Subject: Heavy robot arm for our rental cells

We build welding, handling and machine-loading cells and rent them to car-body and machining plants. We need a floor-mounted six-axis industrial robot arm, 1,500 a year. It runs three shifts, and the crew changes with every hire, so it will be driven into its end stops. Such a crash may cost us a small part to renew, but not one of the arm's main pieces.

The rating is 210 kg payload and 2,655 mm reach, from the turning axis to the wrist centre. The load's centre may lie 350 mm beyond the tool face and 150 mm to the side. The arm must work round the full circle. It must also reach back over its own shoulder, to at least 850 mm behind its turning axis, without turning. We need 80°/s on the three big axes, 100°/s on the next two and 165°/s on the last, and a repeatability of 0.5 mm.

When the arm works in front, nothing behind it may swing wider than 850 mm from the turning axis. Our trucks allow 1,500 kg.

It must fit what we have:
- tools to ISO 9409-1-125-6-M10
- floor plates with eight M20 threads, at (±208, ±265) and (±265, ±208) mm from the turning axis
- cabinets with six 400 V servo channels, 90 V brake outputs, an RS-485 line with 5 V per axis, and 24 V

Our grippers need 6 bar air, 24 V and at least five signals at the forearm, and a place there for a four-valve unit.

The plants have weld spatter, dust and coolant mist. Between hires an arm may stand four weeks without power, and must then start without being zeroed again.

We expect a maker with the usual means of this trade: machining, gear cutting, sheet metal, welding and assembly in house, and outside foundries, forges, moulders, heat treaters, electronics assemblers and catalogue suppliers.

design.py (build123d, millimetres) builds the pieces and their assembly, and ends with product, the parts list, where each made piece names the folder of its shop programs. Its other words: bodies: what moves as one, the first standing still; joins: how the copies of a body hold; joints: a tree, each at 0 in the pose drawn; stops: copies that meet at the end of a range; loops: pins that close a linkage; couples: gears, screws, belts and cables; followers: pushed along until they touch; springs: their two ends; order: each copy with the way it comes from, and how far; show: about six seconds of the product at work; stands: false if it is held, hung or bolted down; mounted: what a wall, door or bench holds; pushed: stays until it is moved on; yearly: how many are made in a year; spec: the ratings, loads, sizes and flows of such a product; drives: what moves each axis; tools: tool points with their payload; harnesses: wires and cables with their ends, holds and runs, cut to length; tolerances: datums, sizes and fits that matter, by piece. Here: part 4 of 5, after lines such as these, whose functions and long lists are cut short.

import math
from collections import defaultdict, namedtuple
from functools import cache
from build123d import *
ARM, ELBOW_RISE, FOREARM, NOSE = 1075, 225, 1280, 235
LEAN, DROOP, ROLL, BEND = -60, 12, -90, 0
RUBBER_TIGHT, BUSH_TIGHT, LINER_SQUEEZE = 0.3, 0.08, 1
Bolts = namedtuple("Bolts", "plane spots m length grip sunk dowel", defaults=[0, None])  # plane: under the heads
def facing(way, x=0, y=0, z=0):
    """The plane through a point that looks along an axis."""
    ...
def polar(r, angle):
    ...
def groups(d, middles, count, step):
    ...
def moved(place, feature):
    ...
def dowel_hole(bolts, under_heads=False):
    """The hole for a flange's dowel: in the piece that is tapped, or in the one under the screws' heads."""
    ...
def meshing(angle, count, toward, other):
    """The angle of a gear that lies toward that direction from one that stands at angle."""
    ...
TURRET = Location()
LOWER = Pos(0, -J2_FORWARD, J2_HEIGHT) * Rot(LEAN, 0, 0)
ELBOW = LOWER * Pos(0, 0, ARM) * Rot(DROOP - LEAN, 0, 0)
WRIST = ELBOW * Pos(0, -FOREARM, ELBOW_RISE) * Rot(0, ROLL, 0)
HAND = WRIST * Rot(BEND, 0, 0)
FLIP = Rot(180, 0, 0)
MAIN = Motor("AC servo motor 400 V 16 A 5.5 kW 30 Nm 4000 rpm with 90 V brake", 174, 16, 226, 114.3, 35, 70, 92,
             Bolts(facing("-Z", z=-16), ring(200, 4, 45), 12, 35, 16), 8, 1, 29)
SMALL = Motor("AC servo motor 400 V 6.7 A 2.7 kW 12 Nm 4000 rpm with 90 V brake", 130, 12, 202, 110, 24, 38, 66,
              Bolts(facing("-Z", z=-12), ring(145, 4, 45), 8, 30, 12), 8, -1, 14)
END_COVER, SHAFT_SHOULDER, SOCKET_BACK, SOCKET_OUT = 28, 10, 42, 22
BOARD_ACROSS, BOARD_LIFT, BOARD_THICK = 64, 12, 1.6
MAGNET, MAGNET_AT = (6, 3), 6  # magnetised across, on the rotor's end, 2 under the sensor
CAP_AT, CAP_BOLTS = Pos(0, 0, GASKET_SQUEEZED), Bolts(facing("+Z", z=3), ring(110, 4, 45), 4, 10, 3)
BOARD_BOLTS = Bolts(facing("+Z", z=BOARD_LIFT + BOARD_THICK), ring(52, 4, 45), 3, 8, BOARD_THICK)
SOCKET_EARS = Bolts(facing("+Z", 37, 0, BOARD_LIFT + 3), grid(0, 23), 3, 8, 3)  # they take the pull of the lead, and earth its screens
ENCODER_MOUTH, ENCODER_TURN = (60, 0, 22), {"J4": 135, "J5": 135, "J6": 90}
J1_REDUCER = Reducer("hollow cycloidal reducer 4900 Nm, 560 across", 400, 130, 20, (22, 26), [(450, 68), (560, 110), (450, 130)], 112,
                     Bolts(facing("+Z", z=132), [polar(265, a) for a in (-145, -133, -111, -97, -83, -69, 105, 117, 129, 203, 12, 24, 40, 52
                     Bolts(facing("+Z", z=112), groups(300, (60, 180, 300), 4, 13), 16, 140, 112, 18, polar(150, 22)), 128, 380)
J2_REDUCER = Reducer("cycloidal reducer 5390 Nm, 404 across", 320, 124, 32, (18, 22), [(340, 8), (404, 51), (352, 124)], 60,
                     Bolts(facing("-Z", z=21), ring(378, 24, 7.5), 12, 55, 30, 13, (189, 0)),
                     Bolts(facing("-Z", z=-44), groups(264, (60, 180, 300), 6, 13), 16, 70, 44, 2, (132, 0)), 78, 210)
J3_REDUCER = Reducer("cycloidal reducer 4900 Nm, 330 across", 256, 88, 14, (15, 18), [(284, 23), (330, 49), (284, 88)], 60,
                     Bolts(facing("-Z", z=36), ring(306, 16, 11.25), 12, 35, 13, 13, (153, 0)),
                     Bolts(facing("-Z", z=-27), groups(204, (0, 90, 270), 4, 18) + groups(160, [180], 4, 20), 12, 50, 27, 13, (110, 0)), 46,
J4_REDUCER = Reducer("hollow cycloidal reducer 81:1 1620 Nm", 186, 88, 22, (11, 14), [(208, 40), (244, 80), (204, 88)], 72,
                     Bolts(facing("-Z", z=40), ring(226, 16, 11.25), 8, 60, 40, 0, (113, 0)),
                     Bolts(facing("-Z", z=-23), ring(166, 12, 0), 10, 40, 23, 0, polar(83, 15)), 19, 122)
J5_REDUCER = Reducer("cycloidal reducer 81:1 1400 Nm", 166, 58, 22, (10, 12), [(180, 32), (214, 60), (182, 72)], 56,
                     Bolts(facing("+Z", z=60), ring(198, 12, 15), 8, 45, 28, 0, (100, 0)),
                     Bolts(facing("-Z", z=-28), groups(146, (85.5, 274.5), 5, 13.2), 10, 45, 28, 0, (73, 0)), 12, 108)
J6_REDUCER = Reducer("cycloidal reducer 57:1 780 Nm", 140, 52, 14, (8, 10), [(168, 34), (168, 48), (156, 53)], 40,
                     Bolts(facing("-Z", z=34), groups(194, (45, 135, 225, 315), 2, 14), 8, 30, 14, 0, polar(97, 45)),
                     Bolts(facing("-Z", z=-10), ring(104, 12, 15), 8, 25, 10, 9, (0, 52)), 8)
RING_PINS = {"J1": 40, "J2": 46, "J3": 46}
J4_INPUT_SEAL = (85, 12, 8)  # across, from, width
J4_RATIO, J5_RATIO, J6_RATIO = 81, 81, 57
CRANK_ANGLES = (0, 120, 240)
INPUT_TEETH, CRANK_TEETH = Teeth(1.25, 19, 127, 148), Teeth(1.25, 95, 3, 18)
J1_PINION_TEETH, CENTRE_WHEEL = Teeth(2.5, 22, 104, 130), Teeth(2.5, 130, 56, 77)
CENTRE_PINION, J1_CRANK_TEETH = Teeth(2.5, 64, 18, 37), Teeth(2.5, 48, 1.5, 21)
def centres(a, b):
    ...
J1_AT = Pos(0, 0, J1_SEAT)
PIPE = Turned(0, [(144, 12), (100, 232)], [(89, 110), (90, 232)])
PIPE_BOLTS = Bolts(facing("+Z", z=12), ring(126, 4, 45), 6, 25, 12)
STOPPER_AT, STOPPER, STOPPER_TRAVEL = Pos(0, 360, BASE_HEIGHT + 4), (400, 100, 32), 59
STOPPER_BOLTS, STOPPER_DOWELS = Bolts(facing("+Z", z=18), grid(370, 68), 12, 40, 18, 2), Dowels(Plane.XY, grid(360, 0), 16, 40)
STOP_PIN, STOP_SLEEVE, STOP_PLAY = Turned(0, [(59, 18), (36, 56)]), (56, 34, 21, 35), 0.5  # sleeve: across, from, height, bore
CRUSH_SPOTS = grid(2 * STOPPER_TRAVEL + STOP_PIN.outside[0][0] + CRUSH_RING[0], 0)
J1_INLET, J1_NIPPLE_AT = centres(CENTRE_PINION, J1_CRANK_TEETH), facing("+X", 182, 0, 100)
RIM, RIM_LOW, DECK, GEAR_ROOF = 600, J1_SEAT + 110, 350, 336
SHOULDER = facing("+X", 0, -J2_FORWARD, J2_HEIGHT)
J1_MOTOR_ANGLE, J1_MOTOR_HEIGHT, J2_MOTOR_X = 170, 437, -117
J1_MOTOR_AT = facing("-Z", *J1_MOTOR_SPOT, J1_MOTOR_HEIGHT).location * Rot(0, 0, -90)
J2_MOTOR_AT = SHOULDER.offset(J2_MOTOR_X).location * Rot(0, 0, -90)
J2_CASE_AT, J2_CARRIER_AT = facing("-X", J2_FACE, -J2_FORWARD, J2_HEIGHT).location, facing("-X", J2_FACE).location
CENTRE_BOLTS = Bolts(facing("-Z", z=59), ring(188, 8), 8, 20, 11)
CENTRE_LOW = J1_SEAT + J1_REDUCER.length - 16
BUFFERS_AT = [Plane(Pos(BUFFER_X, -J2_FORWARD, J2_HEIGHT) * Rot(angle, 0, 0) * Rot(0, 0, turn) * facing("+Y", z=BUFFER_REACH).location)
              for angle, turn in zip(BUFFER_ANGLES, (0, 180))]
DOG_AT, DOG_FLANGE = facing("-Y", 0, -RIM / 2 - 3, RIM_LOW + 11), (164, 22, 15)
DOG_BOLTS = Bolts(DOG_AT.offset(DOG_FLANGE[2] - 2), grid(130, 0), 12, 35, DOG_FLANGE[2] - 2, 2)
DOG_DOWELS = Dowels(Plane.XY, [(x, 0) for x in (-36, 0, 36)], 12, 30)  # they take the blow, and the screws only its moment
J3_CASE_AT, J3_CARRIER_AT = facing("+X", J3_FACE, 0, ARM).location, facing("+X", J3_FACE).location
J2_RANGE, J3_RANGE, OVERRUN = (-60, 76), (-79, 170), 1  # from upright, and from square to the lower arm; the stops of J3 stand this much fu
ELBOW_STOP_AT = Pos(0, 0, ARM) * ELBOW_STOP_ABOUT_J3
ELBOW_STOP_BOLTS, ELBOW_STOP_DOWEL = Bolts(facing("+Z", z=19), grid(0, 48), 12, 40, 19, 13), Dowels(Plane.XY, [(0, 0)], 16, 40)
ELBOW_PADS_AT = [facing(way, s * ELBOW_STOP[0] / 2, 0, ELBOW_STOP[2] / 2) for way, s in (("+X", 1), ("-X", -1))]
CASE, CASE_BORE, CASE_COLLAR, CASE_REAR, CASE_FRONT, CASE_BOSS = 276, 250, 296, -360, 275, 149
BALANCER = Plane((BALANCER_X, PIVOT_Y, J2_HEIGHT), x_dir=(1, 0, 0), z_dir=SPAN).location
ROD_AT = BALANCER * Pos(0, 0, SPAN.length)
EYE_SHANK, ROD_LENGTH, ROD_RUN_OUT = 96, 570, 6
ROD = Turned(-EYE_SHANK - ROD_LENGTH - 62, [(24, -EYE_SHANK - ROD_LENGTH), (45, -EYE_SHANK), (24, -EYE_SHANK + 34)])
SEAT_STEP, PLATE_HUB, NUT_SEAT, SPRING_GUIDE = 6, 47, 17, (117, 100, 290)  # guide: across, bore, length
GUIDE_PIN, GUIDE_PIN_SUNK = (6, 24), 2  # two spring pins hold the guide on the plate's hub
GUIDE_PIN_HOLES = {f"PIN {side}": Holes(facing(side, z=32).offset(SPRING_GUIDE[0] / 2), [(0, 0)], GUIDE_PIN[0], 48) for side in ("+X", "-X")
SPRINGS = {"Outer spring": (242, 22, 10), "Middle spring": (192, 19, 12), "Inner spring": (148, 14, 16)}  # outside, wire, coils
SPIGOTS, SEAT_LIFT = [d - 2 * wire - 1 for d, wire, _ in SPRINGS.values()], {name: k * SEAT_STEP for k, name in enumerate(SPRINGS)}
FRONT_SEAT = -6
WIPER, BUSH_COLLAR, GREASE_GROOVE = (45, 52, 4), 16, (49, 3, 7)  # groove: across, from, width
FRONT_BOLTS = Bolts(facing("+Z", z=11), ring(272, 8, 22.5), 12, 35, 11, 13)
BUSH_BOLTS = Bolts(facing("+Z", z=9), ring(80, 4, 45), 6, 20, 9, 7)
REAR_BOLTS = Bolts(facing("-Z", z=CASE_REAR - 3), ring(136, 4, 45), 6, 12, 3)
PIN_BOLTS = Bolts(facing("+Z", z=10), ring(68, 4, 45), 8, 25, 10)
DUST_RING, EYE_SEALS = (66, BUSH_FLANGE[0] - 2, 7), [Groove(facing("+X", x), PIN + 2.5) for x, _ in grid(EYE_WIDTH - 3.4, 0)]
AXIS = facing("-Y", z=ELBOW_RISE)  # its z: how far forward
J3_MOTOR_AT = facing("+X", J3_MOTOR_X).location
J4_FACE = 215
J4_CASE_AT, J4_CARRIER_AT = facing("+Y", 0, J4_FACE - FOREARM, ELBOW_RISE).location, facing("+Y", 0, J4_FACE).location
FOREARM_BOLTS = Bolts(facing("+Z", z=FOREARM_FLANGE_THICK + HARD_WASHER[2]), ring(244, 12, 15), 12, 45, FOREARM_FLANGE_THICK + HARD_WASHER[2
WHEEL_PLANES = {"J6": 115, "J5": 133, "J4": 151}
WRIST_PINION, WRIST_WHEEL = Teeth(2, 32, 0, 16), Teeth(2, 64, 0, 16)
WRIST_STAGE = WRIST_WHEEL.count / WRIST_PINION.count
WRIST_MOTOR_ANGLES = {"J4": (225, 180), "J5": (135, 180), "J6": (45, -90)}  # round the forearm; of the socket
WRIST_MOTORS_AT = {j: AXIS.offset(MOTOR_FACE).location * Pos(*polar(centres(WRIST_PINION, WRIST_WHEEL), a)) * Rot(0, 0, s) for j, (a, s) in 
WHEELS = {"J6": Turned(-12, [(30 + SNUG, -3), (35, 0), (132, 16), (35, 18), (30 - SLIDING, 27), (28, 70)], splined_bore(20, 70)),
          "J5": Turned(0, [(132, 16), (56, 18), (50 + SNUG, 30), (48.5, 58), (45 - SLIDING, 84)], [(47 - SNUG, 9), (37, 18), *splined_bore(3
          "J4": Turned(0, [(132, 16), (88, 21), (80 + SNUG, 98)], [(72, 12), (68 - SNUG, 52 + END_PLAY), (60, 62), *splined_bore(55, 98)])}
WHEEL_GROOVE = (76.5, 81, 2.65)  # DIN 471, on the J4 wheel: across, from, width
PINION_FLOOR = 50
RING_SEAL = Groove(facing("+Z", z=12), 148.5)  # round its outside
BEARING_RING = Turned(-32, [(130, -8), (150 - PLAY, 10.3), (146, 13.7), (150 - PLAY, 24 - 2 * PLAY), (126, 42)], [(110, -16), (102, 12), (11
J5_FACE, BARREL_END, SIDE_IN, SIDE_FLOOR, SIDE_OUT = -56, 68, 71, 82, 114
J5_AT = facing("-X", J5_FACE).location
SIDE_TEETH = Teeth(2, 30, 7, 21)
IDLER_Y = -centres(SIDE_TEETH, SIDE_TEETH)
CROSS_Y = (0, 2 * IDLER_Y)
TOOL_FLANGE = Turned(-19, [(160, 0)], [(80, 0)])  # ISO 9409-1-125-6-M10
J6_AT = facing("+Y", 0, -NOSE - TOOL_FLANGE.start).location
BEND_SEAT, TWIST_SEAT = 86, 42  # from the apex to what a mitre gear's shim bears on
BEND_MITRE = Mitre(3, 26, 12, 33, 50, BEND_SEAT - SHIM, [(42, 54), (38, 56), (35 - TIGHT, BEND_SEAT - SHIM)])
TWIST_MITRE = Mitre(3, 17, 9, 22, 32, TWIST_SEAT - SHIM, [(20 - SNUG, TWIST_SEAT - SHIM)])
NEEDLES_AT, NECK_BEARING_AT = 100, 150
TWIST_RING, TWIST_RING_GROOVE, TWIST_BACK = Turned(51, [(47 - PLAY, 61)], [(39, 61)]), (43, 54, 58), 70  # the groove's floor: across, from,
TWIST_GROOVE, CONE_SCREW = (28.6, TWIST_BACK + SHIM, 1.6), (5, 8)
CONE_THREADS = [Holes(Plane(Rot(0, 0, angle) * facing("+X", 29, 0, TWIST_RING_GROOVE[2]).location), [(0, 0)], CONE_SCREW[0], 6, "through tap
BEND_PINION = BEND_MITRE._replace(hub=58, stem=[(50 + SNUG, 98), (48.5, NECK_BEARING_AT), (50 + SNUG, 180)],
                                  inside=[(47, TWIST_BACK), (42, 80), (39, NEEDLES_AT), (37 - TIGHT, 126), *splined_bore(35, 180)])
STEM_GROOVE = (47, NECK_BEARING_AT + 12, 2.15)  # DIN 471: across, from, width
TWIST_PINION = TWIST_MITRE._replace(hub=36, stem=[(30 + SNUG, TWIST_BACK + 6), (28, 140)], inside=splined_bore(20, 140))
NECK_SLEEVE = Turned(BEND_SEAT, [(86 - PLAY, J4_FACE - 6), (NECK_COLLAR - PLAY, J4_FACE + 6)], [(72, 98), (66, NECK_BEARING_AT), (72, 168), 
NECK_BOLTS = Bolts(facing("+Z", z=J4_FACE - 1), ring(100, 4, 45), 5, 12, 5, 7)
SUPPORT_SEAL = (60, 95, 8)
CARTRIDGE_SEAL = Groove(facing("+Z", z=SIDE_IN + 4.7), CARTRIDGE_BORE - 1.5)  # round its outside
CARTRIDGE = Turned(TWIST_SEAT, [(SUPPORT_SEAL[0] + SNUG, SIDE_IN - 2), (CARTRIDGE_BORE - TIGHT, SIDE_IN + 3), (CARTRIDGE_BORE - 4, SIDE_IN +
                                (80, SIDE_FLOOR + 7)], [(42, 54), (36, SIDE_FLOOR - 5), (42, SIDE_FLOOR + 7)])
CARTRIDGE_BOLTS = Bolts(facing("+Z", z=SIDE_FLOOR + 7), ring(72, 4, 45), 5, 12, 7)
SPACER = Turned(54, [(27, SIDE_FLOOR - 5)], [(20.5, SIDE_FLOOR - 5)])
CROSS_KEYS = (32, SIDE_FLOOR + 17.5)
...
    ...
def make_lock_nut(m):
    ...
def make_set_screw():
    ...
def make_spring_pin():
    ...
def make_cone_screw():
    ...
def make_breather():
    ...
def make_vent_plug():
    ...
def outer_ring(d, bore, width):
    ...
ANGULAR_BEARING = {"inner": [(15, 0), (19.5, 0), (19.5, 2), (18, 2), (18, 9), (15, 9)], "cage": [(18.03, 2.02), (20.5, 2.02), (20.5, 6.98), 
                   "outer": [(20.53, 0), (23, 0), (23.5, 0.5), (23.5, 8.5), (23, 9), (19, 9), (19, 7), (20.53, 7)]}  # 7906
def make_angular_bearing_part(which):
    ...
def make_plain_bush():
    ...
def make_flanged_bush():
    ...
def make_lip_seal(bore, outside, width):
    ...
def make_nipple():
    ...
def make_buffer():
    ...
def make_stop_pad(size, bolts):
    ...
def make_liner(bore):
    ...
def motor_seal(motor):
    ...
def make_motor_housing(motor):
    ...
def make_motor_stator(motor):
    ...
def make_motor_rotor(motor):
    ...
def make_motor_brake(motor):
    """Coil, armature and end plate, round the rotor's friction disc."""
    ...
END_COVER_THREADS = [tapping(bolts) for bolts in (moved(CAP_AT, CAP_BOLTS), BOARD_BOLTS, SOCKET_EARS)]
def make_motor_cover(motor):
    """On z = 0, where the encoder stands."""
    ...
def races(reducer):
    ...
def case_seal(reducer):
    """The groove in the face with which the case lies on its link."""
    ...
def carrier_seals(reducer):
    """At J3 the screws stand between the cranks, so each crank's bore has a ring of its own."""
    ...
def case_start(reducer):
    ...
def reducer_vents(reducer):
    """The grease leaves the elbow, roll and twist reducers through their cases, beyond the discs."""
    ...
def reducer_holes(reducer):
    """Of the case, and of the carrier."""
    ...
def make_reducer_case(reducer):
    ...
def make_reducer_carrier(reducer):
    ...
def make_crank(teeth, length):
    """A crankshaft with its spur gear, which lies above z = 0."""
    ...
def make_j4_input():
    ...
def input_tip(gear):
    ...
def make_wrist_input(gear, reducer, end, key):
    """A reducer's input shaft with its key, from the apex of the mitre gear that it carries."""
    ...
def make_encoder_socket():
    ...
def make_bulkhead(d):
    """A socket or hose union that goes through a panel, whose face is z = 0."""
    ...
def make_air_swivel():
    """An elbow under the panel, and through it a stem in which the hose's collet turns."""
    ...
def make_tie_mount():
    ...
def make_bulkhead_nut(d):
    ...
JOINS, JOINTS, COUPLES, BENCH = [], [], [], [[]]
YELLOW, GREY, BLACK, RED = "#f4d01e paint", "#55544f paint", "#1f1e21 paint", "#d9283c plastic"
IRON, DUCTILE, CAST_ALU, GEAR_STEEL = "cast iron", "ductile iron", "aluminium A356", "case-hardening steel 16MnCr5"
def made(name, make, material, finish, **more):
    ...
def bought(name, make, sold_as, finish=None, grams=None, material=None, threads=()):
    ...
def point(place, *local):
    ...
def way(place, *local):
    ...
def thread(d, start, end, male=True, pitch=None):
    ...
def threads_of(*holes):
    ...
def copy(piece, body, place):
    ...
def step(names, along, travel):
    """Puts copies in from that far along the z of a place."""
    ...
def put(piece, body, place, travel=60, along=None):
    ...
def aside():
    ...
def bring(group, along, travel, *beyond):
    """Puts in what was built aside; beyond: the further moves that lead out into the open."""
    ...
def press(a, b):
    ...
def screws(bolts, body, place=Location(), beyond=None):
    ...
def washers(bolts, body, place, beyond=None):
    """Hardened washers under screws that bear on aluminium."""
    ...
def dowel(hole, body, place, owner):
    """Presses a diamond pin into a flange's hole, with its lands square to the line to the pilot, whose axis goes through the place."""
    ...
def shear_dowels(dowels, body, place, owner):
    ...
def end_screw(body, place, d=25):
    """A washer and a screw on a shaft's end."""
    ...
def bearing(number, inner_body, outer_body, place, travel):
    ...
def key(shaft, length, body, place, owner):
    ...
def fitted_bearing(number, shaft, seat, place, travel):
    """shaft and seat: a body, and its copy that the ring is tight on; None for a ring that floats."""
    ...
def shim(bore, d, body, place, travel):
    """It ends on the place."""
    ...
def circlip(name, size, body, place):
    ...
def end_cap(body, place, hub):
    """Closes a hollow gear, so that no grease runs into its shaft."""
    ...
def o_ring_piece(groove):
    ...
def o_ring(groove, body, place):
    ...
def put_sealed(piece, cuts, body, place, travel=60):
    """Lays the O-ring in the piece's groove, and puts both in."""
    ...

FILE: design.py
def vent_plug(hole, body, place):
    plug = bought("Vent plug", make_vent_plug, "seal bolt M8 with bonded washer", "zinc steel", 11, "steel", [thread(8, (0, 0, 0), (0, 0, -10.5))])
    put(plug, body, place * hole.plane.offset(-hole.sunk).location, 16)


def lock_nut(m, body, place):
    put(bought(f"Nut M{m}", lambda: make_lock_nut(m), f"ISO7040 M{m}"), body, place, 2 * m)


def lip_seal(size, body, place, seat, travel=40):
    name = "x".join(map(str, size))
    press(put(bought(f"Lip seal {name}", lambda: make_lip_seal(*size), f"radial shaft seal DIN 3760 {name}", "black rubber", size[0] * size[2] / 14, "rubber NBR"), body, place, travel), seat)


def nipple(body, place):
    put(bought("Grease nipple", make_nipple, "grease nipple DIN 71412 M6", "zinc steel", 3, "steel", [thread(6, (0, 0, 0), (0, 0, -5.5))]), body, place, 12)


def bulkhead(kind, body, place, wall, rotary=False, pins=8):
    d = BULKHEAD[kind]
    name, sold_as, finish = ("Air union", "push-in bulkhead union for 10 mm hose", "nickel") if kind == "air" else ("Tool socket" + f" {pins}" * (pins > 8), f"M12 {pins}-pin screened bulkhead socket", "black plastic")
    make = lambda: make_bulkhead(d)
    if rotary:
        name, sold_as, make = "Air swivel", "ball-bearing rotary push-in bulkhead elbow for 10 mm hose", make_air_swivel
    union = put(bought(name, make, sold_as, finish, 45 + 50 * rotary, "brass", [thread(d, (0, 0, 0), (0, 0, -16), pitch=1.5)]), body, place, 25 + 10 * rotary)
    put(bought(f"Lock nut M{d}", lambda: make_bulkhead_nut(d), f"lock nut M{d}x1.5", "nickel", 8, "brass", [thread(d, (0, 0, 0), (0, 0, 4), False, 1.5)]), body, place * Pos(0, 0, -wall) * FLIP, 20)
    return union


def hinge(name, on, moves, place, limits=None):
    JOINTS.append({"name": name, "type": "hinge", "on": on, "moves": moves, "at": point(place), "axis": way(place), **({"range": limits} if limits else {})})


def couple(follows, drive, ratio, follower, driver, **more):
    COUPLES.append({"follows": follows, "drive": drive, "ratio": ratio, "between": [follower, driver], **more})


def mitred(place, count, other):
    """Turns a mitre gear's place about its axis until it meshes with the gear at the other place."""
    there, here = [math.degrees(math.atan2(*tuple((a.inverse() * b * Pos(0, 0, 1)).position)[1::-1])) for a, b in ((other, place), (place, other))]
    return place * Rot(0, 0, here + there - 180 / count)


MOTORS = {}
TURNS_WITH = {"J5": ["J4"], "J6": ["J4", "J5"]}


def fit_motor(joint, motor, body, place, gear, draw, bolts):
    """A servo motor gets its encoder and its gear on the bench, and goes in as one."""
    size, rotor_body = "Main" if motor is MAIN else "Wrist", f"{joint} rotor"
    rear = place * Pos(0, 0, -motor.length - END_COVER) * Rot(0, 0, ENCODER_TURN.get(joint, 0)) * FLIP
    chain = [body, *[f"{rotor_body} with {other}" for other in TURNS_WITH.get(joint, [])], rotor_body]
    cages = chain[1:-1] + [body, body]
    front_race = lambda: plain_ring(2 * motor.shaft + 10, motor.shaft + 6.06, 18)
    parts = [("housing", lambda: make_motor_housing(motor), BLACK, 0.2, body, place, []),
             ("rotor", lambda: make_motor_rotor(motor), "steel", 0.24, rotor_body, place, [thread(motor.draw, (0, 0, motor.reach), (0, 0, motor.reach - 26), False)]),
             ("stator", lambda: make_motor_stator(motor), "copper", 0.38, body, place, []),
             ("brake", lambda: make_motor_brake(motor), "zinc steel", 0.13, body, place, []),
             ("end cover", lambda: make_motor_cover(motor), "#d9283c paint", 0.03, body, rear, threads_of(*END_COVER_THREADS)),
             ("front bearing", front_race, "steel", 0.016, cages[0], place * Pos(0, 0, -26), []),
             ("rear bearing", lambda: plain_ring(42, 20.06, 12), "steel", 0.004, cages[1], rear * Pos(0, 0, -END_COVER - 2), [])]
    aside()
    housing, rotor, stator, *_ = step([copy(bought(f"{size} motor {part}", make, motor.sold_as, finish, 1000 * motor.kg * share, "steel", tapped), on, at)
                                       for part, make, finish, share, on, at, tapped in parts], place, 1)
    magnet = bought("Encoder magnet", lambda: plain_ring(MAGNET[0], 0, MAGNET[1]), f"MAGNET {MAGNET[0]}x{MAGNET[1]}")
    JOINS.append([put(magnet, rotor_body, rear * Pos(0, 0, MAGNET_AT), 10), rotor, "glue"])
    aside()
    board = put("Encoder board", body, rear * Pos(0, 0, BOARD_LIFT))
    socket = put(bought("Encoder socket", make_encoder_socket, "M12 angled board socket, 8 pins, in a metal shell with two ears", "nickel", 28, "zinc"), body, rear, 20)
    JOINS.append([socket, board, "solder"])
    put("Encoder gasket", body, rear, 110, rear * Rot(0, 90, 0))
    bring(f"{joint} encoder", rear, 30)
    screws(SOCKET_EARS, body, rear)
    screws(BOARD_BOLTS, body, rear)
    put("Encoder cap", body, rear * CAP_AT)
    screws(CAP_BOLTS, body, rear * CAP_AT)
    o_ring(motor_seal(motor), body, place)
    pinion = put(gear, rotor_body, place, 80)
    screws(Bolts(facing("+Z", z=draw[0]), [(0, 0)], motor.draw, draw[1], 0), rotor_body, place)
    bring(f"{joint} motor", place, -170 if motor is MAIN else -90)
    screws(bolts, body)
    for on, moves in zip(chain, chain[1:]):
        hinge(moves, on, moves, place * Pos(0, 0, -17))
    MOTORS[joint] = {"by": [stator, rotor], "housing": housing, "socket": socket, "place": place, "rear": rear, "motor": motor}
    return pinion


def reducer_parts(joint, reducer, case_body, case_at, carrier_body, carrier_at, inputs):
    """Case, carrier, main bearings, seal and what takes the drive in: one unit, with the O-rings of its faces."""
    kg, (depth, width), (case_holes, carrier_holes) = 1000 * reducer.kg, reducer.race, reducer_holes(reducer)
    part = lambda name, make, finish, share, tapped=(), material="steel": bought(f"{joint} reducer {name}", make, reducer.sold_as, finish, kg * share, material, tapped)
    race = part("main bearing", lambda: plain_ring(reducer.carrier, reducer.carrier - 2 * depth + 0.06, width), "steel", 0.04)
    seal = part("seal", lambda: plain_ring(reducer.carrier + 8, reducer.carrier - 1.4, 7), "#5a2a22 rubber", 0.001, material="rubber FKM")
    names = [copy(part("case", lambda: make_reducer_case(reducer), "#2f2d30 paint", 0.4, threads_of(*case_holes)), case_body, case_at),
             copy(part("carrier", lambda: make_reducer_carrier(reducer), "blackened steel", 0.44, threads_of(*carrier_holes)), carrier_body, carrier_at),
             *[copy(part(name, make, "steel", 0.079 / len(inputs), tapped), body, at) for name, make, body, at, tapped in inputs]]
    inner = [copy(part("input seal", lambda: plain_ring(J4_INPUT_SEAL[0], reducer.hollow - 2 * RUBBER_TIGHT, J4_INPUT_SEAL[2]), "#5a2a22 rubber", 0.001, material="rubber FKM"),
                  carrier_body, carrier_at * Pos(0, 0, J4_INPUT_SEAL[1]))] if reducer is J4_REDUCER else []
    aside()
    step(names + [copy(race, case_body, case_at * Pos(0, 0, z)) for z in races(reducer)] + [copy(seal, case_body, case_at * Pos(0, 0, case_start(reducer)))] + inner, case_at, 1)
    for vent in reducer_vents(reducer):
        vent_plug(vent, case_body, case_at)
    o_ring(case_seal(reducer), case_body, case_at)
    for groove in carrier_seals(reducer):
        o_ring(groove, carrier_body, carrier_at)
    dowel(case_holes[1], case_body, case_at, names[0])
    if reducer not in (J3_REDUCER, J5_REDUCER):  # there a crank's gear or the case lies behind the hole, so the casting takes the pin
        dowel(carrier_holes[1], carrier_body, carrier_at, names[1])
    return names


def main_reducer(joint, reducer, case_body, case_at, carrier_body, carrier_at, sun, teeth, sun_at):
    """A reducer with three cranks, whose spur gears mesh with the gear in the middle."""
    x = (carrier_at.inverse() * sun_at).x_axis.direction
    places = [carrier_at * Pos(*polar(centres(sun, teeth), a), reducer.length) * Rot(0, 0, meshing(math.degrees(math.atan2(x.Y, x.X)), sun.count, a, teeth.count))
              for a in CRANK_ANGLES]
    for k, place in enumerate(places):
        hinge(f"{joint} crank {k + 1}", carrier_body, f"{joint} crank {k + 1}", place * Pos(0, 0, -20))
    return reducer_parts(joint, reducer, case_body, case_at, carrier_body, carrier_at,
                         [("crank", lambda: make_crank(teeth, reducer.length), f"{joint} crank {k + 1}", place, ()) for k, place in enumerate(places)])


HOLDS, FITTINGS = {}, {}


def clamp(name, body, place, bore=TRUNK):
    kind, finish, material = ("polyethylene cable guide", "black plastic", "HDPE") if bore == GUIDE else ("rubber cable clamp", "black rubber", "rubber NBR")
    liner = put(bought(f"Clamp insert {bore}", lambda: make_liner(bore), f"split {kind} insert {bore}", finish, 45, material), body, place, 8)
    put("Cable saddle", body, place, LINER + 6)
    screws(CLAMP_BOLTS, body, place)
    if bore != GUIDE:
        HOLDS[name] = {"by": liner, "at": point(place, 0, 0, LINER / 2), "along": way(place, 0, 1, 0)}

for piece_name, piece_make, piece_material, piece_finish in [
        ("Base", make_base, IRON, GREY), ("Turret", make_turret, DUCTILE, YELLOW), ("Lower arm", make_lower_arm, DUCTILE, YELLOW),
        ("Hub drum", make_hub_drum, IRON, "#3a383a paint"), ("Cable guard", make_cable_guard, CAST_ALU, YELLOW),
        ("Balancer case", make_balancer_case, IRON, YELLOW), ("Front plate", make_front_plate, "structural steel S355", YELLOW),
        ("Spring plate", make_spring_plate, "structural steel S355", "blackened steel"), ("Guide bush", make_guide_bush, "phosphor bronze", "bronze"),
        ("Outer spring", make_outer_spring, "spring steel", "blackened steel"), ("Middle spring", make_middle_spring, "spring steel", "blackened steel"),
        ("Inner spring", make_inner_spring, "spring steel", "blackened steel"),
        ("Rear cover", make_rear_cover, "steel DC01", YELLOW), ("Pivot pin", make_pivot_pin, "alloy steel 42CrMo4", "blackened steel"),
        ("Rod pin", make_rod_pin, "alloy steel 42CrMo4", "blackened steel"), ("Elbow housing", make_elbow_housing, CAST_ALU, YELLOW),
        ("Forearm", make_forearm, CAST_ALU, YELLOW), ("Wrist body", make_wrist_body, DUCTILE, YELLOW), ("Bend housing", make_bend_housing, DUCTILE, YELLOW),
        ("Bend cover", make_bend_cover, "aluminium 6061-T6", YELLOW), ("Side cover", make_side_cover, CAST_ALU, YELLOW),
        ("Tool flange", make_tool_flange, "alloy steel 42CrMo4", "blackened steel"), ("Cable pipe", make_cable_pipe, DUCTILE, "blackened steel"),
        ("Centre gear", make_centre_gear, GEAR_STEEL, "steel"), ("J1 pinion", make_j1_pinion, GEAR_STEEL, "steel"), ("Input gear", make_input_gear, GEAR_STEEL, "steel"),
        ("J4 pinion", make_j4_pinion, GEAR_STEEL, "steel"), ("J5 pinion", make_j5_pinion, GEAR_STEEL, "steel"), ("J6 pinion", make_j6_pinion, GEAR_STEEL, "steel"),
        ("J4 wheel", make_j4_wheel, GEAR_STEEL, "steel"), ("J5 wheel", make_j5_wheel, GEAR_STEEL, "steel"), ("J6 wheel", make_j6_wheel, GEAR_STEEL, "steel"),
        ("J4 shaft", make_j4_shaft, "structural steel S355", "steel"), ("J4 stub", make_j4_stub, "alloy steel 42CrMo4", "steel"),
        ("J5 shaft", make_j5_shaft, "structural steel S355", "steel"), ("J5 stub", make_j5_stub, "alloy steel 42CrMo4", "steel"),
        ("J6 shaft", make_j6_shaft, "structural steel S355", "steel"), ("J6 stub", make_j6_stub, "alloy steel 42CrMo4", "steel"),
        ("Bearing ring", make_bearing_ring, "steel C45", "blackened steel"),
        ("Neck sleeve", make_neck_sleeve, "steel C45", "blackened steel"), ("Bend mitre", make_bend_mitre, GEAR_STEEL, "steel"),
        ("Twist mitre", make_twist_mitre, GEAR_STEEL, "steel"), ("Cross shaft", make_cross_shaft, "alloy steel 42CrMo4", "steel"),
        ("Cartridge", make_cartridge, "steel C45", "blackened steel"), ("Spacer", make_spacer, "steel C45", "steel"), ("Side gear", make_side_gear, GEAR_STEEL, "steel"),
        ("Idler", make_idler, GEAR_STEEL, "steel"), ("Idler pin", make_idler_pin, "alloy steel 42CrMo4", "steel"),
        ("Encoder cap", make_encoder_cap, "PBT-GF30", RED), ("Encoder board", make_encoder_board, "FR4", "green"),
        ("Connector panel", make_connector_panel, "steel DC01", GREY), ("Outlet panel", make_outlet_panel, "steel DC01", YELLOW),
        ("Valve plate", make_valve_plate, "aluminium 5052-H32", "aluminium"), ("Valve box", make_valve_box, "steel DC01", "#b4b2b0 paint"),
        ("Valve box lid", make_valve_box_lid, "steel DC01", "#b4b2b0 paint"), ("Cable saddle", make_cable_saddle, "steel DC01", YELLOW),
        ("Arm cable cover", make_arm_cable_cover, "steel DC01", YELLOW), ("Elbow bracket", make_elbow_bracket, "steel DC01", YELLOW),
        ("J1 dog", make_j1_dog, DUCTILE, YELLOW), ("Stop housing", make_stop_housing, DUCTILE, GREY), ("Stop pin", make_stop_pin, "alloy steel 42CrMo4", "blackened steel"),
        ("Elbow stop", make_elbow_stop, "steel C45", "blackened steel"), ("Centre wheel", make_centre_wheel, GEAR_STEEL, "steel"),
        ("Bend pinion", make_bend_pinion, GEAR_STEEL, "steel"), ("Twist pinion", make_twist_pinion, GEAR_STEEL, "steel"),
        ("Pipe mouth", make_pipe_mouth, "acetal (POM)", "black plastic"), ("Encoder gasket", make_encoder_gasket, "rubber NBR", "black rubber"),
        ("Crush ring", make_crush_ring, "structural steel S355", "blackened steel"), ("Elbow pad", make_elbow_pad, "mild steel S235", "blackened steel"),
        ("Locating ring", make_locating_ring, "steel C45", "steel"), ("Spring guide", make_spring_guide, "acetal (POM)", "white plastic"),
        ("Socket plate", make_socket_plate, "steel DC01", BLACK), ("Lead bar", make_lead_bar, "steel DC01", YELLOW), ("Swivel bracket", make_swivel_bracket, "steel DC01", GREY),
        ("Clamp bracket", make_clamp_bracket, "steel DC01", GREY), ("Base cover", make_base_cover, "steel DC01", GREY), ("Box cover", make_box_cover, "steel DC01", GREY)]:
    made(piece_name, piece_make, piece_material, piece_finish)
made("Rod eye", make_rod_eye, DUCTILE, BLACK, threads=threads_of(ROD_EYE_CUTS["ROD THREAD"], ROD_EYE_CUTS["SET SCREW"]))
made("Balancer rod", make_balancer_rod, "alloy steel 42CrMo4", "chrome",
     threads=[thread(24, (0, 0, ROD.start), (0, 0, ROD.outside[0][1] - ROD_RUN_OUT)), thread(24, (0, 0, ROD.outside[2][1]), (0, 0, ROD_RUN_OUT - EYE_SHANK))])


def build_j1():
    put("Base", "base", Location())
    aside()
    put("Swivel bracket", "base", SWIVEL_BRACKET_AT)
    FITTINGS["swivel"] = bulkhead("air", "base", SWIVEL_AT, SWIVEL_BRACKET_BOLTS.grip, rotary=True)
    bring("air swivel", SWIVEL_BRACKET_AT, -130)
    screws(SWIVEL_BRACKET_BOLTS, "base", SWIVEL_BRACKET_AT)
    nipple("base", J1_NIPPLE_AT.location)
    shear_dowels(STOPPER_DOWELS, "base", STOPPER_AT, "Base-1")
    for spot in CRUSH_SPOTS:
        put("Crush ring", "base", STOPPER_AT * Pos(*spot))
    pin = put("Stop pin", "J1 stopper", STOPPER_AT)
    put("Stop housing", "base", STOPPER_AT)
    screws(STOPPER_BOLTS, "base", STOPPER_AT)
    sleeve = bought("Stop sleeve", lambda: plain_ring(STOP_SLEEVE[0], STOP_SLEEVE[3], STOP_SLEEVE[2]), "polyurethane spring tube 56x35x21, 95 Shore A", "black rubber", 36, "TPU")
    press(put(sleeve, "J1 stopper", STOPPER_AT * Pos(0, 0, STOP_SLEEVE[1]), 30), pin)
    JOINTS.append({"name": "J1 stopper", "type": "slide", "on": "base", "moves": "J1 stopper", "at": point(STOPPER_AT, 0, 0, 9), "axis": [1, 0, 0], "range": [-STOPPER_TRAVEL, STOPPER_TRAVEL]})
    put_sealed("Cable pipe", PIPE_CUTS, "base", J1_AT, 100)
    screws(PIPE_BOLTS, "base", J1_AT)
    centre_at = Pos(0, 0, CENTRE_LOW) * Rot(0, 0, meshing(90, J1_PINION_TEETH.count, J1_MOTOR_ANGLE + 180, CENTRE_WHEEL.count))
    case, carrier, *cranks = main_reducer("J1", J1_REDUCER, "turret", J1_AT, "base", J1_AT, CENTRE_PINION, J1_CRANK_TEETH, centre_at)
    bring("J1 reducer", J1_AT, 260)
    screws(J1_REDUCER.carrier_bolts, "base", J1_AT)
    aside()
    centre = put("Centre gear", "centre gear", centre_at)
    wheel = put("Centre wheel", "centre gear", centre_at, -90)
    screws(CENTRE_BOLTS, "centre gear", centre_at)
    for seat, z, travel in ((("base", None), 0, -30), (("turret", None), 80, 30)):
        fitted_bearing("6824", ("centre gear", centre), seat, centre_at * Pos(0, 0, z), travel)
    bring("centre gear", J1_AT, 150)
    turret = put("Turret", "turret", TURRET, 150)
    screws(J1_REDUCER.case_bolts, "turret", J1_AT, lambda spot: [(0, 0, 22), (0, -300, 0)] if spot.Y < -240 else [(0, 0, 200)])
    lip_seal((100, 120, 12), "turret", Pos(0, 0, DECK + 8), turret)
    press(put("Pipe mouth", "base", J1_AT * Pos(0, 0, PIPE.outside[-1][1]), 30), "Cable pipe-1")
    for vent in ("J1 VENT", "J2 VENT"):
        vent_plug(TURRET_CUTS[vent], "turret", TURRET)
    shear_dowels(DOG_DOWELS, "turret", DOG_AT.location, turret)
    put("J1 dog", "turret", DOG_AT.location)
    screws(DOG_BOLTS, "turret")
    for name, place, bore in zip(("deck", "J1", "J2"), TURRET_CLAMPS, (GUIDE, BRANCH, BRANCH)):
        clamp(name, "turret", place, bore)
    pinion = fit_motor("J1", MAIN, "turret", J1_MOTOR_AT, "J1 pinion", (J1_PINION_TEETH.end, 80), moved(J1_MOTOR_AT, MAIN.bolts))
    hinge("J1", "base", "turret", J1_AT * Pos(0, 0, 60), [-180, 180])
    hinge("centre gear", "turret", "centre gear", Pos(0, 0, CENTRE_LOW + 88))
    stage = J1_CRANK_TEETH.count / CENTRE_PINION.count
    for k, crank in enumerate(cranks):
        couple(f"J1 crank {k + 1}", "J1", RING_PINS["J1"], crank, case, unit=True)
    couple("centre gear", "J1 crank 1", -stage - 1 / RING_PINS["J1"], centre, cranks[0], planet=True)
    couple("J1 rotor", "centre gear", CENTRE_WHEEL.count / J1_PINION_TEETH.count, pinion, wheel)


def build_j2():
    case, carrier, *cranks = main_reducer("J2", J2_REDUCER, "turret", J2_CASE_AT, "lower arm", LOWER * J2_CARRIER_AT, INPUT_TEETH, CRANK_TEETH, J2_MOTOR_AT)
    bring("J2 reducer", J2_CASE_AT, -110)
    screws(J2_REDUCER.case_bolts, "turret", J2_CASE_AT)
    for seat in BUFFERS_AT:
        put(bought("Buffer", make_buffer, "polyurethane buffer 60x20, 95 Shore A, with M12 stud", "black rubber", 160, "TPU", [thread(12, (0, 0, 0), (0, 0, -20))]), "turret", seat.location, 30)
    put("Lower arm", "lower arm", LOWER, -320, J2_CASE_AT)
    put_sealed("Hub drum", HUB_DRUM_CUTS, "lower arm", LOWER * HUB_DRUM_AT, 230)
    screws(J2_REDUCER.carrier_bolts, "lower arm", LOWER * J2_CARRIER_AT)
    nipple("lower arm", LOWER * HUB_DRUM_AT * Pos(0, 0, HUB_DRUM_CUTS["J2 NIPPLE"].depth))
    gear = fit_motor("J2", MAIN, "turret", J2_MOTOR_AT, "Input gear", (INPUT_TEETH.end, 100), moved(J2_MOTOR_AT, MAIN.bolts))
    hinge("J2", "turret", "lower arm", SHOULDER.offset(100).location, [limit - LEAN for limit in J2_RANGE])
    for k, crank in enumerate(cranks):
        couple(f"J2 crank {k + 1}", "J2", RING_PINS["J2"], crank, carrier, unit=True)
    couple("J2 rotor", "J2 crank 1", CRANK_TEETH.count / INPUT_TEETH.count + 1 / RING_PINS["J2"], gear, cranks[0], planet=True)


def build_balancer():
    front = BALANCER * Pos(0, 0, CASE_FRONT)
    bush = bought("Plain bush 40x44x40", make_plain_bush, "wrapped bronze bush with grease pockets ISO 3547 40x44x40", "bronze", 80, "bronze")
    flanged = bought("Flanged bush 40x44x26", make_flanged_bush, "wrapped bronze flanged bush with grease pockets ISO 3547 40x44x26", "bronze", 64, "bronze")
    dust_ring = bought("Dust ring", lambda: plain_ring(*DUST_RING), "felt sealing ring 51x66x7", "grey felt", 3, "felt")
    spring_pin = bought("Spring pin", make_spring_pin, "slotted spring pin ISO 8752 6x24", "blackened steel", 3.4, "spring steel")
    aside()
    put("Front plate", "balancer", front)
    put("Guide bush", "balancer", front * Pos(0, 0, 24), 130)
    screws(BUSH_BOLTS, "balancer", front * Pos(0, 0, 24))
    lip_seal(WIPER, "balancer", front * Pos(0, 0, 24 + BUSH_COLLAR) * FLIP, "Guide bush-1", -20)  # its lip looks outward, and wipes the rod
    nipple("balancer", front * Pos(0, 0, 24) * GUIDE_NIPPLE.plane.location)
    put("Balancer rod", "rod", ROD_AT, 500)
    eye = put("Rod eye", "rod", ROD_AT, 50)
    put(bought("Set screw", make_set_screw, "ISO4026 M6x10", "blackened steel"), "rod", ROD_AT * ROD_EYE_CUTS["SET SCREW"].plane.location, 14)
    press(put(bush, "rod", ROD_AT * facing("+X", -20).location), eye)
    for seal in EYE_SEALS:
        press(put(o_ring_piece(seal), "rod", ROD_AT * seal.plane.location, math.copysign(10, seal.plane.origin.X)), eye)
    nipple("rod", ROD_AT * EYE_NIPPLE.plane.location)
    for spring in SPRINGS:  # a press holds them until the nut is on; then the eye, resting on the guide bush, keeps them in
        put(spring, "balancer", front * Pos(0, 0, FRONT_SEAT - SEAT_LIFT[spring]) * FLIP, 480)
    aside()
    plate = put("Spring plate", "rod", plate_at := ROD_AT * Pos(0, 0, ROD.outside[0][1] - PLATE_HUB))
    guide = put("Spring guide", "rod", plate_at)
    for hole in GUIDE_PIN_HOLES.values():
        press(pin := put(spring_pin, "rod", plate_at * hole.plane.offset(-GUIDE_PIN_SUNK - GUIDE_PIN[1]).location, 30), plate)
        press(pin, guide)
    bring("spring plate", plate_at, -320)
    lock_nut(24, "rod", ROD_AT * Pos(0, 0, ROD.outside[0][1] - PLATE_HUB + NUT_SEAT) * FLIP)
    case = put("Balancer case", "balancer", BALANCER, -520)
    screws(FRONT_BOLTS, "balancer", front)
    for side, hole in zip(("+X", "-X"), PIVOT_NIPPLES):
        boss = BALANCER * facing(side).offset(CASE_BOSS).location
        press(liner := put(flanged, "balancer", boss, 30), case)
        press(put(dust_ring, "balancer", boss, 10), liner)
        nipple("balancer", BALANCER * hole.plane.location)
    # Two M16 jack bolts, which are tools, push the rod 3 out to meet the upright arm. They come out once the pins are in, and the cover closes their holes.
    bring("balancer", BALANCER, -720)
    for piece, body, place, travel in [("Pivot pin", "turret", side.location, 70) for side in PIVOTS_AT] + [("Rod pin", "lower arm", LOWER * CRANK_AT.location, 230)]:
        put(piece, body, place, travel)
        screws(PIN_BOLTS, body, place)
    put("Rear cover", "balancer", BALANCER * Pos(0, 0, CASE_REAR) * FLIP)
    screws(REAR_BOLTS, "balancer", BALANCER)
    hinge("balancer", "turret", "balancer", BALANCER * Rot(0, 90, 0), [-45, 5])
    JOINTS.append({"name": "rod", "type": "slide", "on": "balancer", "moves": "rod", "at": point(front), "axis": way(front), "range": [-152, 68]})


def build_j3():
    case_at, carrier_at, motor_at = LOWER * J3_CASE_AT, ELBOW * J3_CARRIER_AT, ELBOW * J3_MOTOR_AT
    case, carrier, *cranks = main_reducer("J3", J3_REDUCER, "lower arm", case_at, "forearm", carrier_at, INPUT_TEETH, CRANK_TEETH, motor_at)
    bring("J3 reducer", case_at, -90)
    screws(J3_REDUCER.case_bolts, "lower arm", case_at)
    nipple("lower arm", LOWER * J3_NIPPLE_AT.location)
    shear_dowels(ELBOW_STOP_DOWEL, "lower arm", LOWER * ELBOW_STOP_AT, "Lower arm-1")
    aside()
    block = put("Elbow stop", "lower arm", LOWER * ELBOW_STOP_AT)
    for side in ELBOW_PADS_AT:
        press(put("Elbow pad", "lower arm", LOWER * ELBOW_STOP_AT * side.location, 20), block)
    bring("elbow stop", LOWER * ELBOW_STOP_AT, 60)
    screws(ELBOW_STOP_BOLTS, "lower arm", LOWER * ELBOW_STOP_AT)
    aside()
    housing = put("Elbow housing", "forearm", ELBOW)
    dowel(dowel_hole(J3_REDUCER.carrier_bolts, True), "forearm", carrier_at, housing)  # on the bench, with the back of the bell on the anvil
    bring("elbow housing", carrier_at, -80)
    washers(J3_REDUCER.carrier_bolts, "forearm", carrier_at)
    screws(J3_REDUCER.carrier_bolts, "forearm", carrier_at)
    nipple("forearm", ELBOW * GEAR_NIPPLE_AT.location)
    vent_plug(ELBOW_HOUSING_CUTS["VENT"], "forearm", ELBOW)
    put(bought("Breather", make_breather, "gearbox breather M12 with relief valve", "black plastic", 25, "PA6", [thread(12, (0, 0, 0), (0, 0, -12))]), "forearm", ELBOW * BREATHER_AT.location, 20)
    for (name, place), bundle in zip(TIE_MOUNTS_AT.items(), (18, 9)):
        mount = put(bought("Tie mount", make_tie_mount, "screw-on cable tie mount 24x16", "black plastic", 3, "PA6"), "forearm", ELBOW * place, 20)
        screws(TIE_MOUNT_BOLT, "forearm", ELBOW * place)
        HOLDS[name] = {"tie": mount, "at": point(ELBOW * place, 0, 0, TIE_MOUNT[2] + bundle / 2), "along": way(ELBOW * place, 1, 0, 0)}
    gear = fit_motor("J3", MAIN, "forearm", motor_at, "Input gear", (INPUT_TEETH.end, 100), moved(motor_at, MAIN.bolts))
    folded = LEAN - DROOP  # the forearm against square to the lower arm
    hinge("J3", "lower arm", "forearm", ELBOW * facing("-X", 180).location, [limit - folded for limit in J3_RANGE])
    JOINTS[-1]["after"] = {"J2": 25}
    for k, crank in enumerate(cranks):
        couple(f"J3 crank {k + 1}", "J3", RING_PINS["J3"], crank, carrier, unit=True)
    couple("J3 rotor", "J3 crank 1", -CRANK_TEETH.count / INPUT_TEETH.count, gear, cranks[0])


SHAFTS_AT = {j: ELBOW * AXIS.location * Rot(0, 0, meshing(socket, WRIST_PINION.count, a + 180, WRIST_WHEEL.count)) for j, (a, socket) in WRIST_MOTOR_ANGLES.items()}
MITRES_AT = {j: SHAFTS_AT[j] * Pos(0, 0, FOREARM) * FLIP for j in ("J5", "J6")}


def wrist_wheels():
    """The three wheels, with all their bearings and seals, are built into the bearing ring on the bench."""
    at = lambda j, z=0: SHAFTS_AT[j] * Pos(0, 0, WHEEL_PLANES[j] + z)
    j4, j5, j6 = [(f"{j} shaft", f"{j} wheel-1") for j in ("J4", "J5", "J6")]
    holder, ring_at = ("forearm", None), ELBOW * FOREARM_AT
    aside()
    put("J4 wheel", j4[0], at("J4"))
    lip_seal((45, 60, 8), j4[0], at("J4", 54), j4[1], -70)
    fitted_bearing("6909", (j5[0], None), j4, at("J4", 40), -60)
    fitted_bearing("6916", j4, holder, ring_at * Pos(0, 0, BEARING_RING.start), 90)
    put("Bearing ring", "forearm", ring_at, 90)
    BENCH[-1].append({"put": [copy(o_ring_piece(RING_SEAL), "forearm", ring_at * RING_SEAL.plane.location)], "in_place": "opened"})  # stretched over it
    fitted_bearing("6916", j4, holder, ring_at * Pos(0, 0, BEARING_RING.inside[1][1]), 40)
    circlip("DIN 471 80x2.5", (88, WHEEL_GROOVE[0], 2.5), j4[0], at("J4", WHEEL_GROOVE[1]))
    lip_seal((80, 110, 10), "forearm", ring_at * Pos(0, 0, 31), "Bearing ring-1")
    aside()
    put("J5 wheel", j5[0], at("J5"))
    lip_seal((28, 37, 4), j5[0], at("J5", 14), j5[1], -25)
    fitted_bearing("6906", (j6[0], None), j5, at("J5"), -20)
    fitted_bearing("6910", j5, (j4[0], None), at("J4"), 75)
    bring("J5 wheel", ring_at, -90)
    aside()
    put("J6 wheel", j6[0], at("J6"))
    end_cap(j6[0], at("J6", WHEELS["J6"].start), j6[1])
    fitted_bearing("6906", j6, ("forearm", None), at("J6", WHEELS["J6"].start), -20)
    bring("J6 wheel", ring_at, -70)
    bring("wrist wheels", ring_at, 120)


def build_forearm():
    axis = ELBOW * AXIS.location
    wrist_wheels()
    dowel(dowel_hole(FOREARM_BOLTS), "forearm", ELBOW * FOREARM_AT, "Elbow housing-1")
    put_sealed("Forearm", FOREARM_CUTS, "forearm", ELBOW * FOREARM_AT, 60)
    for fit in (washers, screws):
        fit(FOREARM_BOLTS, "forearm", ELBOW * FOREARM_AT, lambda spot: [spot / 5, (0, 0, 900)])
    lip_seal((72, 95, 10), "forearm", ELBOW * FOREARM_AT * FOREARM_CUTS["SHAFT SEAL"].plane.location * FLIP, "Forearm-1", -50)
    nipple("forearm", ELBOW * FOREARM_AT * J4_NIPPLE_AT.location)
    for j in ("J6", "J5", "J4"):
        aside()
        tube = put(f"{j} shaft", f"{j} shaft", SHAFTS_AT[j])
        for end, outward in zip(tube_ends(j), (FLIP, Location())):  # TIG-welded in a turning fixture, and dressed flush
            JOINS.append([put(f"{j} stub", f"{j} shaft", SHAFTS_AT[j] * Pos(0, 0, end) * outward, 20), tube, "weld"])
        bring(f"{j} shaft", SHAFTS_AT[j], 1050)
    for j, place in WRIST_MOTORS_AT.items():
        pinion = fit_motor(j, SMALL, "forearm", ELBOW * place, f"{j} pinion", (PINION_FLOOR, 30), moved(ELBOW, outer_three(place)))
        couple(f"{j} rotor", f"{j} shaft", -WRIST_STAGE, pinion, f"{j} wheel-1")
        for other, drive, sense in zip(TURNS_WITH.get(j, []), ("J4", "J6 shaft with J5"), (1, -1)):
            couple(f"{j} rotor with {other}", drive, sense * WRIST_STAGE, pinion, f"{j} wheel-1")
    _, carrier, sleeve = reducer_parts("J4", J4_REDUCER, "forearm", ELBOW * J4_CASE_AT, "wrist", WRIST * J4_CARRIER_AT,
                                       [("input", make_j4_input, "J4 shaft", SHAFTS_AT["J4"] * Pos(0, 0, FOREARM - J4_FACE) * FLIP, ())])
    bring("J4 reducer", axis, 300)
    screws(J4_REDUCER.case_bolts, "forearm", ELBOW * J4_CASE_AT)
    hinge("J4", "forearm", "wrist", ELBOW * J4_CASE_AT * Pos(0, 0, 40), [-360 - ROLL, 360 - ROLL])
    hinge("J4 shaft", "forearm", "J4 shaft", ELBOW * FOREARM_AT * Pos(0, 0, 20))
    couple("J4 shaft", "J4", -J4_RATIO, sleeve, carrier, unit=True)

def cartridge(body, place, mitre_at):
    """A mitre gear and a side gear on one shaft, in two bearings."""
    aside()
    shaft = put("Cross shaft", body, mitre_at)
    key(20, 16, body, mitre_at * Pos(0, 0, CROSS_KEYS[0]), shaft)
    press(mitre := put("Twist mitre", body, mitre_at, 100), shaft)
    shim(20, 27, body, place * Pos(0, 0, TWIST_SEAT), 80)
    first = bearing("6004", body, "hand", place * Pos(0, 0, CARTRIDGE.start), 80)
    put("Spacer", body, place)
    put("Cartridge", "hand", place, 80)
    BENCH[-1].append({"put": [copy(o_ring_piece(CARTRIDGE_SEAL), "hand", place * CARTRIDGE_SEAL.plane.location)], "in_place": "opened"})  # stretched over it
    second = bearing("6004", body, "hand", place * Pos(0, 0, SPACER.outside[0][1]), 50)
    key(20, 16, body, mitre_at * Pos(0, 0, CROSS_KEYS[1]), shaft)
    for inner, _ in (first, second):
        press(inner, shaft)
    bring(f"{body} cartridge", place, 110)
    screws(CARTRIDGE_BOLTS, "hand", place)
    press(gear := put("Side gear", body, mitre_at * Pos(0, 0, CARTRIDGE.outside[-1][1]), 30), shaft)
    end_screw(body, mitre_at * Pos(0, 0, CARTRIDGE.outside[-1][1] + SIDE_TEETH.end))
    hinge(body, "hand", body, place * Pos(0, 0, 60))
    return mitre, gear


def angular_bearing(place, cage_body, pinion, along):
    parts = [bought(f"Bearing 7906 {part}", lambda part=part: make_angular_bearing_part(part), "angular contact ball bearing 7906 30x47x9", "steel", 16, "bearing steel 100Cr6")
             for part in ANGULAR_BEARING]
    press(step([copy(part, body, place) for part, body in zip(parts, ("J6 shaft", cage_body, "J5 shaft"))], along, 110)[0], pinion)


def build_wrist():
    back = WRIST * facing("+Y").location
    along = lambda z: back * Pos(0, 0, z)
    aside()
    body = put("Wrist body", "wrist", WRIST)
    aside()
    bend_pinion = put("Bend pinion", "J5 shaft", MITRES_AT["J5"])
    lip_seal((28, 37, 4), "J5 shaft", along(NEEDLES_AT + 22), bend_pinion, -100)
    needles = bought("Needle bearing", lambda: outer_ring(37, 28.04, 20), "needle roller bearing NK 28/20", "steel", 52, "bearing steel 100Cr6")
    press(put(needles, "J5 shaft", along(NEEDLES_AT), -100), bend_pinion)
    aside()
    twist_pinion = put("Twist pinion", "J6 shaft", MITRES_AT["J6"])
    end_cap("J6 shaft", along(TWIST_PINION.toe), twist_pinion)
    shim(30, 35, "J6 shaft", along(TWIST_SEAT), 110)
    angular_bearing(along(TWIST_SEAT), "J6 shaft with J5", twist_pinion, back)
    put("Locating ring", "J5 shaft", back, 100)
    angular_bearing(along(TWIST_BACK) * FLIP, "J5 shaft", twist_pinion, back)
    shim(30, 35, "J6 shaft", along(TWIST_GROOVE[1]), 80)
    circlip("DIN 471 30x1.5", (36, TWIST_GROOVE[0], 1.5), "J6 shaft", along(TWIST_GROOVE[1]))
    bring("twist pinion", back, -120)
    m, length = CONE_SCREW
    cone = bought("Cone screw", make_cone_screw, f"cone point set screw ISO 4027 M{m}x{length}", "blackened steel", 0.8, "steel", [thread(m, (0, 0, length), (0, 0, m / 2))])
    for hole in CONE_THREADS:
        put(cone, "J5 shaft", MITRES_AT["J5"] * hole.plane.offset((TWIST_RING_GROOVE[0] - BEND_PINION.hub) / 2 + 0.25).location, 12)
    shim(50, 57, "J5 shaft", along(BEND_SEAT), 110)
    stem, sleeve = ("J5 shaft", bend_pinion), ("wrist", None)
    fitted_bearing("6910", stem, sleeve, along(BEND_SEAT), 110)
    put("Neck sleeve", "wrist", back, 110)
    fitted_bearing("6910", stem, sleeve, along(NECK_BEARING_AT), 80)
    circlip("DIN 471 50x2", (56, STEM_GROOVE[0], 2), "J5 shaft", along(STEM_GROOVE[1]))
    lip_seal((50, 75, 10), "wrist", along(NECK_SLEEVE.inside[2][1]), "Neck sleeve-1", 60)
    bring("neck sleeve", back, 210)
    screws(NECK_BOLTS, "wrist", back)
    bring("wrist body", back, -120)
    screws(J4_REDUCER.carrier_bolts, "wrist", WRIST * J4_CARRIER_AT, lambda spot: [spot * 0.7])
    for pad in STOP_PADS_AT:
        put(bought("Stop pad", lambda: make_stop_pad((56, 22, 8), STOP_PAD_BOLTS), "urethane stop pad 56x22x8 on a steel back", "black plastic", 30, "steel"), "wrist", WRIST * pad.location, 20)
        screws(STOP_PAD_BOLTS, "wrist", WRIST * pad.location)
    vent_plug(WRIST_BODY_CUTS["J5 VENT"], "wrist", WRIST)
    fitted_bearing("6012", ("hand", "Cartridge-1"), ("wrist", None), WRIST * facing("+X", TWIST_SEAT).location, 40)
    lip_seal(SUPPORT_SEAL, "wrist", WRIST * facing("+X", BARREL_END - SUPPORT_SEAL[2]).location, body)
    housing = put("Bend housing", "hand", HAND, -220, HAND * facing("+Y").location)
    dowel(dowel_hole(J5_REDUCER.carrier_bolts, True), "wrist", WRIST * J5_AT, body)  # through the housing's bore, with the far side of the neck on the anvil

    at = mitred(WRIST * facing("-X").location, BEND_MITRE.count, MITRES_AT["J5"])
    tip = lambda gear: [thread(6, (0, 0, input_tip(gear)), (0, 0, input_tip(gear) + 16), False)]
    case, _, shaft = reducer_parts("J5", J5_REDUCER, "hand", HAND * J5_AT, "wrist", WRIST * J5_AT, [
        ("input", lambda: make_wrist_input(BEND_MITRE, J5_REDUCER, J5_REDUCER.length - J5_FACE, 25), "J5 input", at, tip(BEND_MITRE))])
    shim(35, 45, "J5 input", at * Pos(0, 0, BEND_SEAT), -50)
    press(bend_wheel := put("Bend mitre", "J5 input", at, -50), shaft)
    end_screw("J5 input", at * Pos(0, 0, BEND_MITRE.inside[0][1]) * FLIP, 41)
    bring("J5 reducer", at, 110)
    screws(J5_REDUCER.case_bolts, "hand", HAND * J5_AT, lambda spot: [spot * 0.6])
    screws(J5_REDUCER.carrier_bolts, "wrist", WRIST * J5_AT, lambda spot: [(0, math.copysign(180, spot.Y), 0)])
    cover_at = HAND * J5_AT * Pos(0, 0, J5_REDUCER.outside[2][1])
    put_sealed("Bend cover", BEND_COVER_CUTS, "hand", cover_at)
    screws(BEND_COVER_BOLTS, "hand", cover_at)
    nipple("hand", cover_at * BEND_COVER_CUTS["NIPPLE"].plane.location)
    hinge("J5", "wrist", "hand", WRIST * facing("+X", -90).location, [-125 - BEND, 125 - BEND])
    hinge("J5 input", "wrist", "J5 input", at * Pos(0, 0, 100))
    hinge("J5 shaft", "wrist", "J5 shaft", back * Pos(0, 0, 150) * FLIP)
    couple("J5 input", "J5", J5_RATIO, shaft, case, unit=True)
    couple("J5 shaft", "J5 input", 1, bend_pinion, bend_wheel)

    first_at, idler_at, second_at = [HAND * facing("+X", 0, y).location for y in (CROSS_Y[0], IDLER_Y, CROSS_Y[1])]
    at = mitred(first_at, TWIST_MITRE.count, MITRES_AT["J6"])
    angle = (first_at.inverse() * at).orientation.Z
    idler_angle = meshing(angle, SIDE_TEETH.count, 180, SIDE_TEETH.count)
    first_mitre, first_gear = cartridge("first cross shaft", first_at, at)
    at = second_at * Rot(0, 0, meshing(idler_angle, SIDE_TEETH.count, 180, SIDE_TEETH.count))
    second_mitre, second_gear = cartridge("second cross shaft", second_at, at)
    press(put("Idler pin", "hand", idler_at * Pos(0, 0, SIDE_FLOOR)), housing)
    screws(IDLER_BOLTS, "hand", idler_at * Pos(0, 0, SIDE_FLOOR))
    aside()
    idler = put("Idler", "idler", idler_at * Pos(0, 0, CARTRIDGE.outside[-1][1]) * Rot(0, 0, idler_angle))
    _, outer = bearing("6004", "hand", "idler", idler_at * Pos(0, 0, SIDE_FLOOR + IDLER_PIN.outside[2][1]), 20)
    press(outer, idler)
    circlip("DIN 472 42x1.75", (IDLER_GROOVE[0], 37, 1.75), "idler", idler_at * Pos(0, 0, CARTRIDGE.outside[-1][1] + IDLER_GROOVE[1]))
    bring("idler", idler_at, 30)
    end_screw("hand", idler_at * Pos(0, 0, CARTRIDGE.outside[-1][1] + SIDE_TEETH.end))
    cover_at = HAND * facing("+X", SIDE_OUT).location
    put_sealed("Side cover", SIDE_COVER_CUTS, "hand", cover_at)
    screws(SIDE_BOLTS, "hand", cover_at)
    nipple("hand", cover_at * SIDE_NIPPLE_AT.location)
    vent_plug(SIDE_VENT, "hand", cover_at)
    nipple("hand", HAND * J6_NIPPLE.plane.location)

    at = mitred(HAND * facing("-Y", 0, CROSS_Y[1]).location, TWIST_MITRE.count, at)
    _, carrier, shaft = reducer_parts("J6", J6_REDUCER, "hand", HAND * J6_AT, "flange", HAND * J6_AT, [
        ("input", lambda: make_wrist_input(TWIST_MITRE, J6_REDUCER, NOSE + TOOL_FLANGE.start + CROSS_Y[1] - 8.1, 16), "J6 input", at, tip(TWIST_MITRE))])
    shim(20, 27, "J6 input", at * Pos(0, 0, TWIST_SEAT), -30)
    press(last_mitre := put("Twist mitre", "J6 input", at, -30), shaft)
    end_screw("J6 input", at * Pos(0, 0, TWIST_MITRE.toe) * FLIP)
    bring("J6 reducer", at, 60)
    screws(J6_REDUCER.case_bolts, "hand", HAND * J6_AT)
    put("Tool flange", "flange", HAND * J6_AT, -30)
    screws(J6_REDUCER.carrier_bolts, "flange", HAND * J6_AT)
    bolt = bought("Tool screw", lambda: make_screw(10, 35), "ISO4762 M10x35", "zinc steel")  # left in the flange for the tool
    step([copy(bolt, "flange", HAND * J6_AT * TOOL_FACE.location * Pos(*spot, 20)) for spot in groups(125, (90, 270), 2, 60)], at, 30)
    hinge("J6", "hand", "flange", HAND * J6_AT * Pos(0, 0, 30), [-360, 360])
    hinge("J6 input", "hand", "J6 input", at * Pos(0, 0, 65))
    hinge("idler", "hand", "idler", idler_at * Pos(0, 0, SIDE_FLOOR + 22))
    for on, moves in (("wrist", "J6 shaft with J5"), ("J6 shaft with J5", "J6 shaft")):
        hinge(moves, on, moves, back * Pos(0, 0, 48) * FLIP)
    couple("J6 shaft with J5", "J5", 1, twist_pinion, first_mitre)
    couple("J6 input", "J6", J6_RATIO, shaft, carrier, unit=True)
    couple("second cross shaft", "J6 input", -1, second_mitre, last_mitre)
    couple("idler", "second cross shaft", -1, idler, second_gear)
    couple("first cross shaft", "idler", -1, first_gear, idler)
    couple("J6 shaft", "first cross shaft", 1, twist_pinion, first_mitre)


SOCKETS_SOLD_AS = {"power": "modular heavy-duty bulkhead connector size 24B, 500 V, crimp contacts: 12 of 40 A and 28 of 16 A",
                   "signal": "heavy-duty bulkhead connector size 16B, 72 crimp contacts 10 A 250 V"}
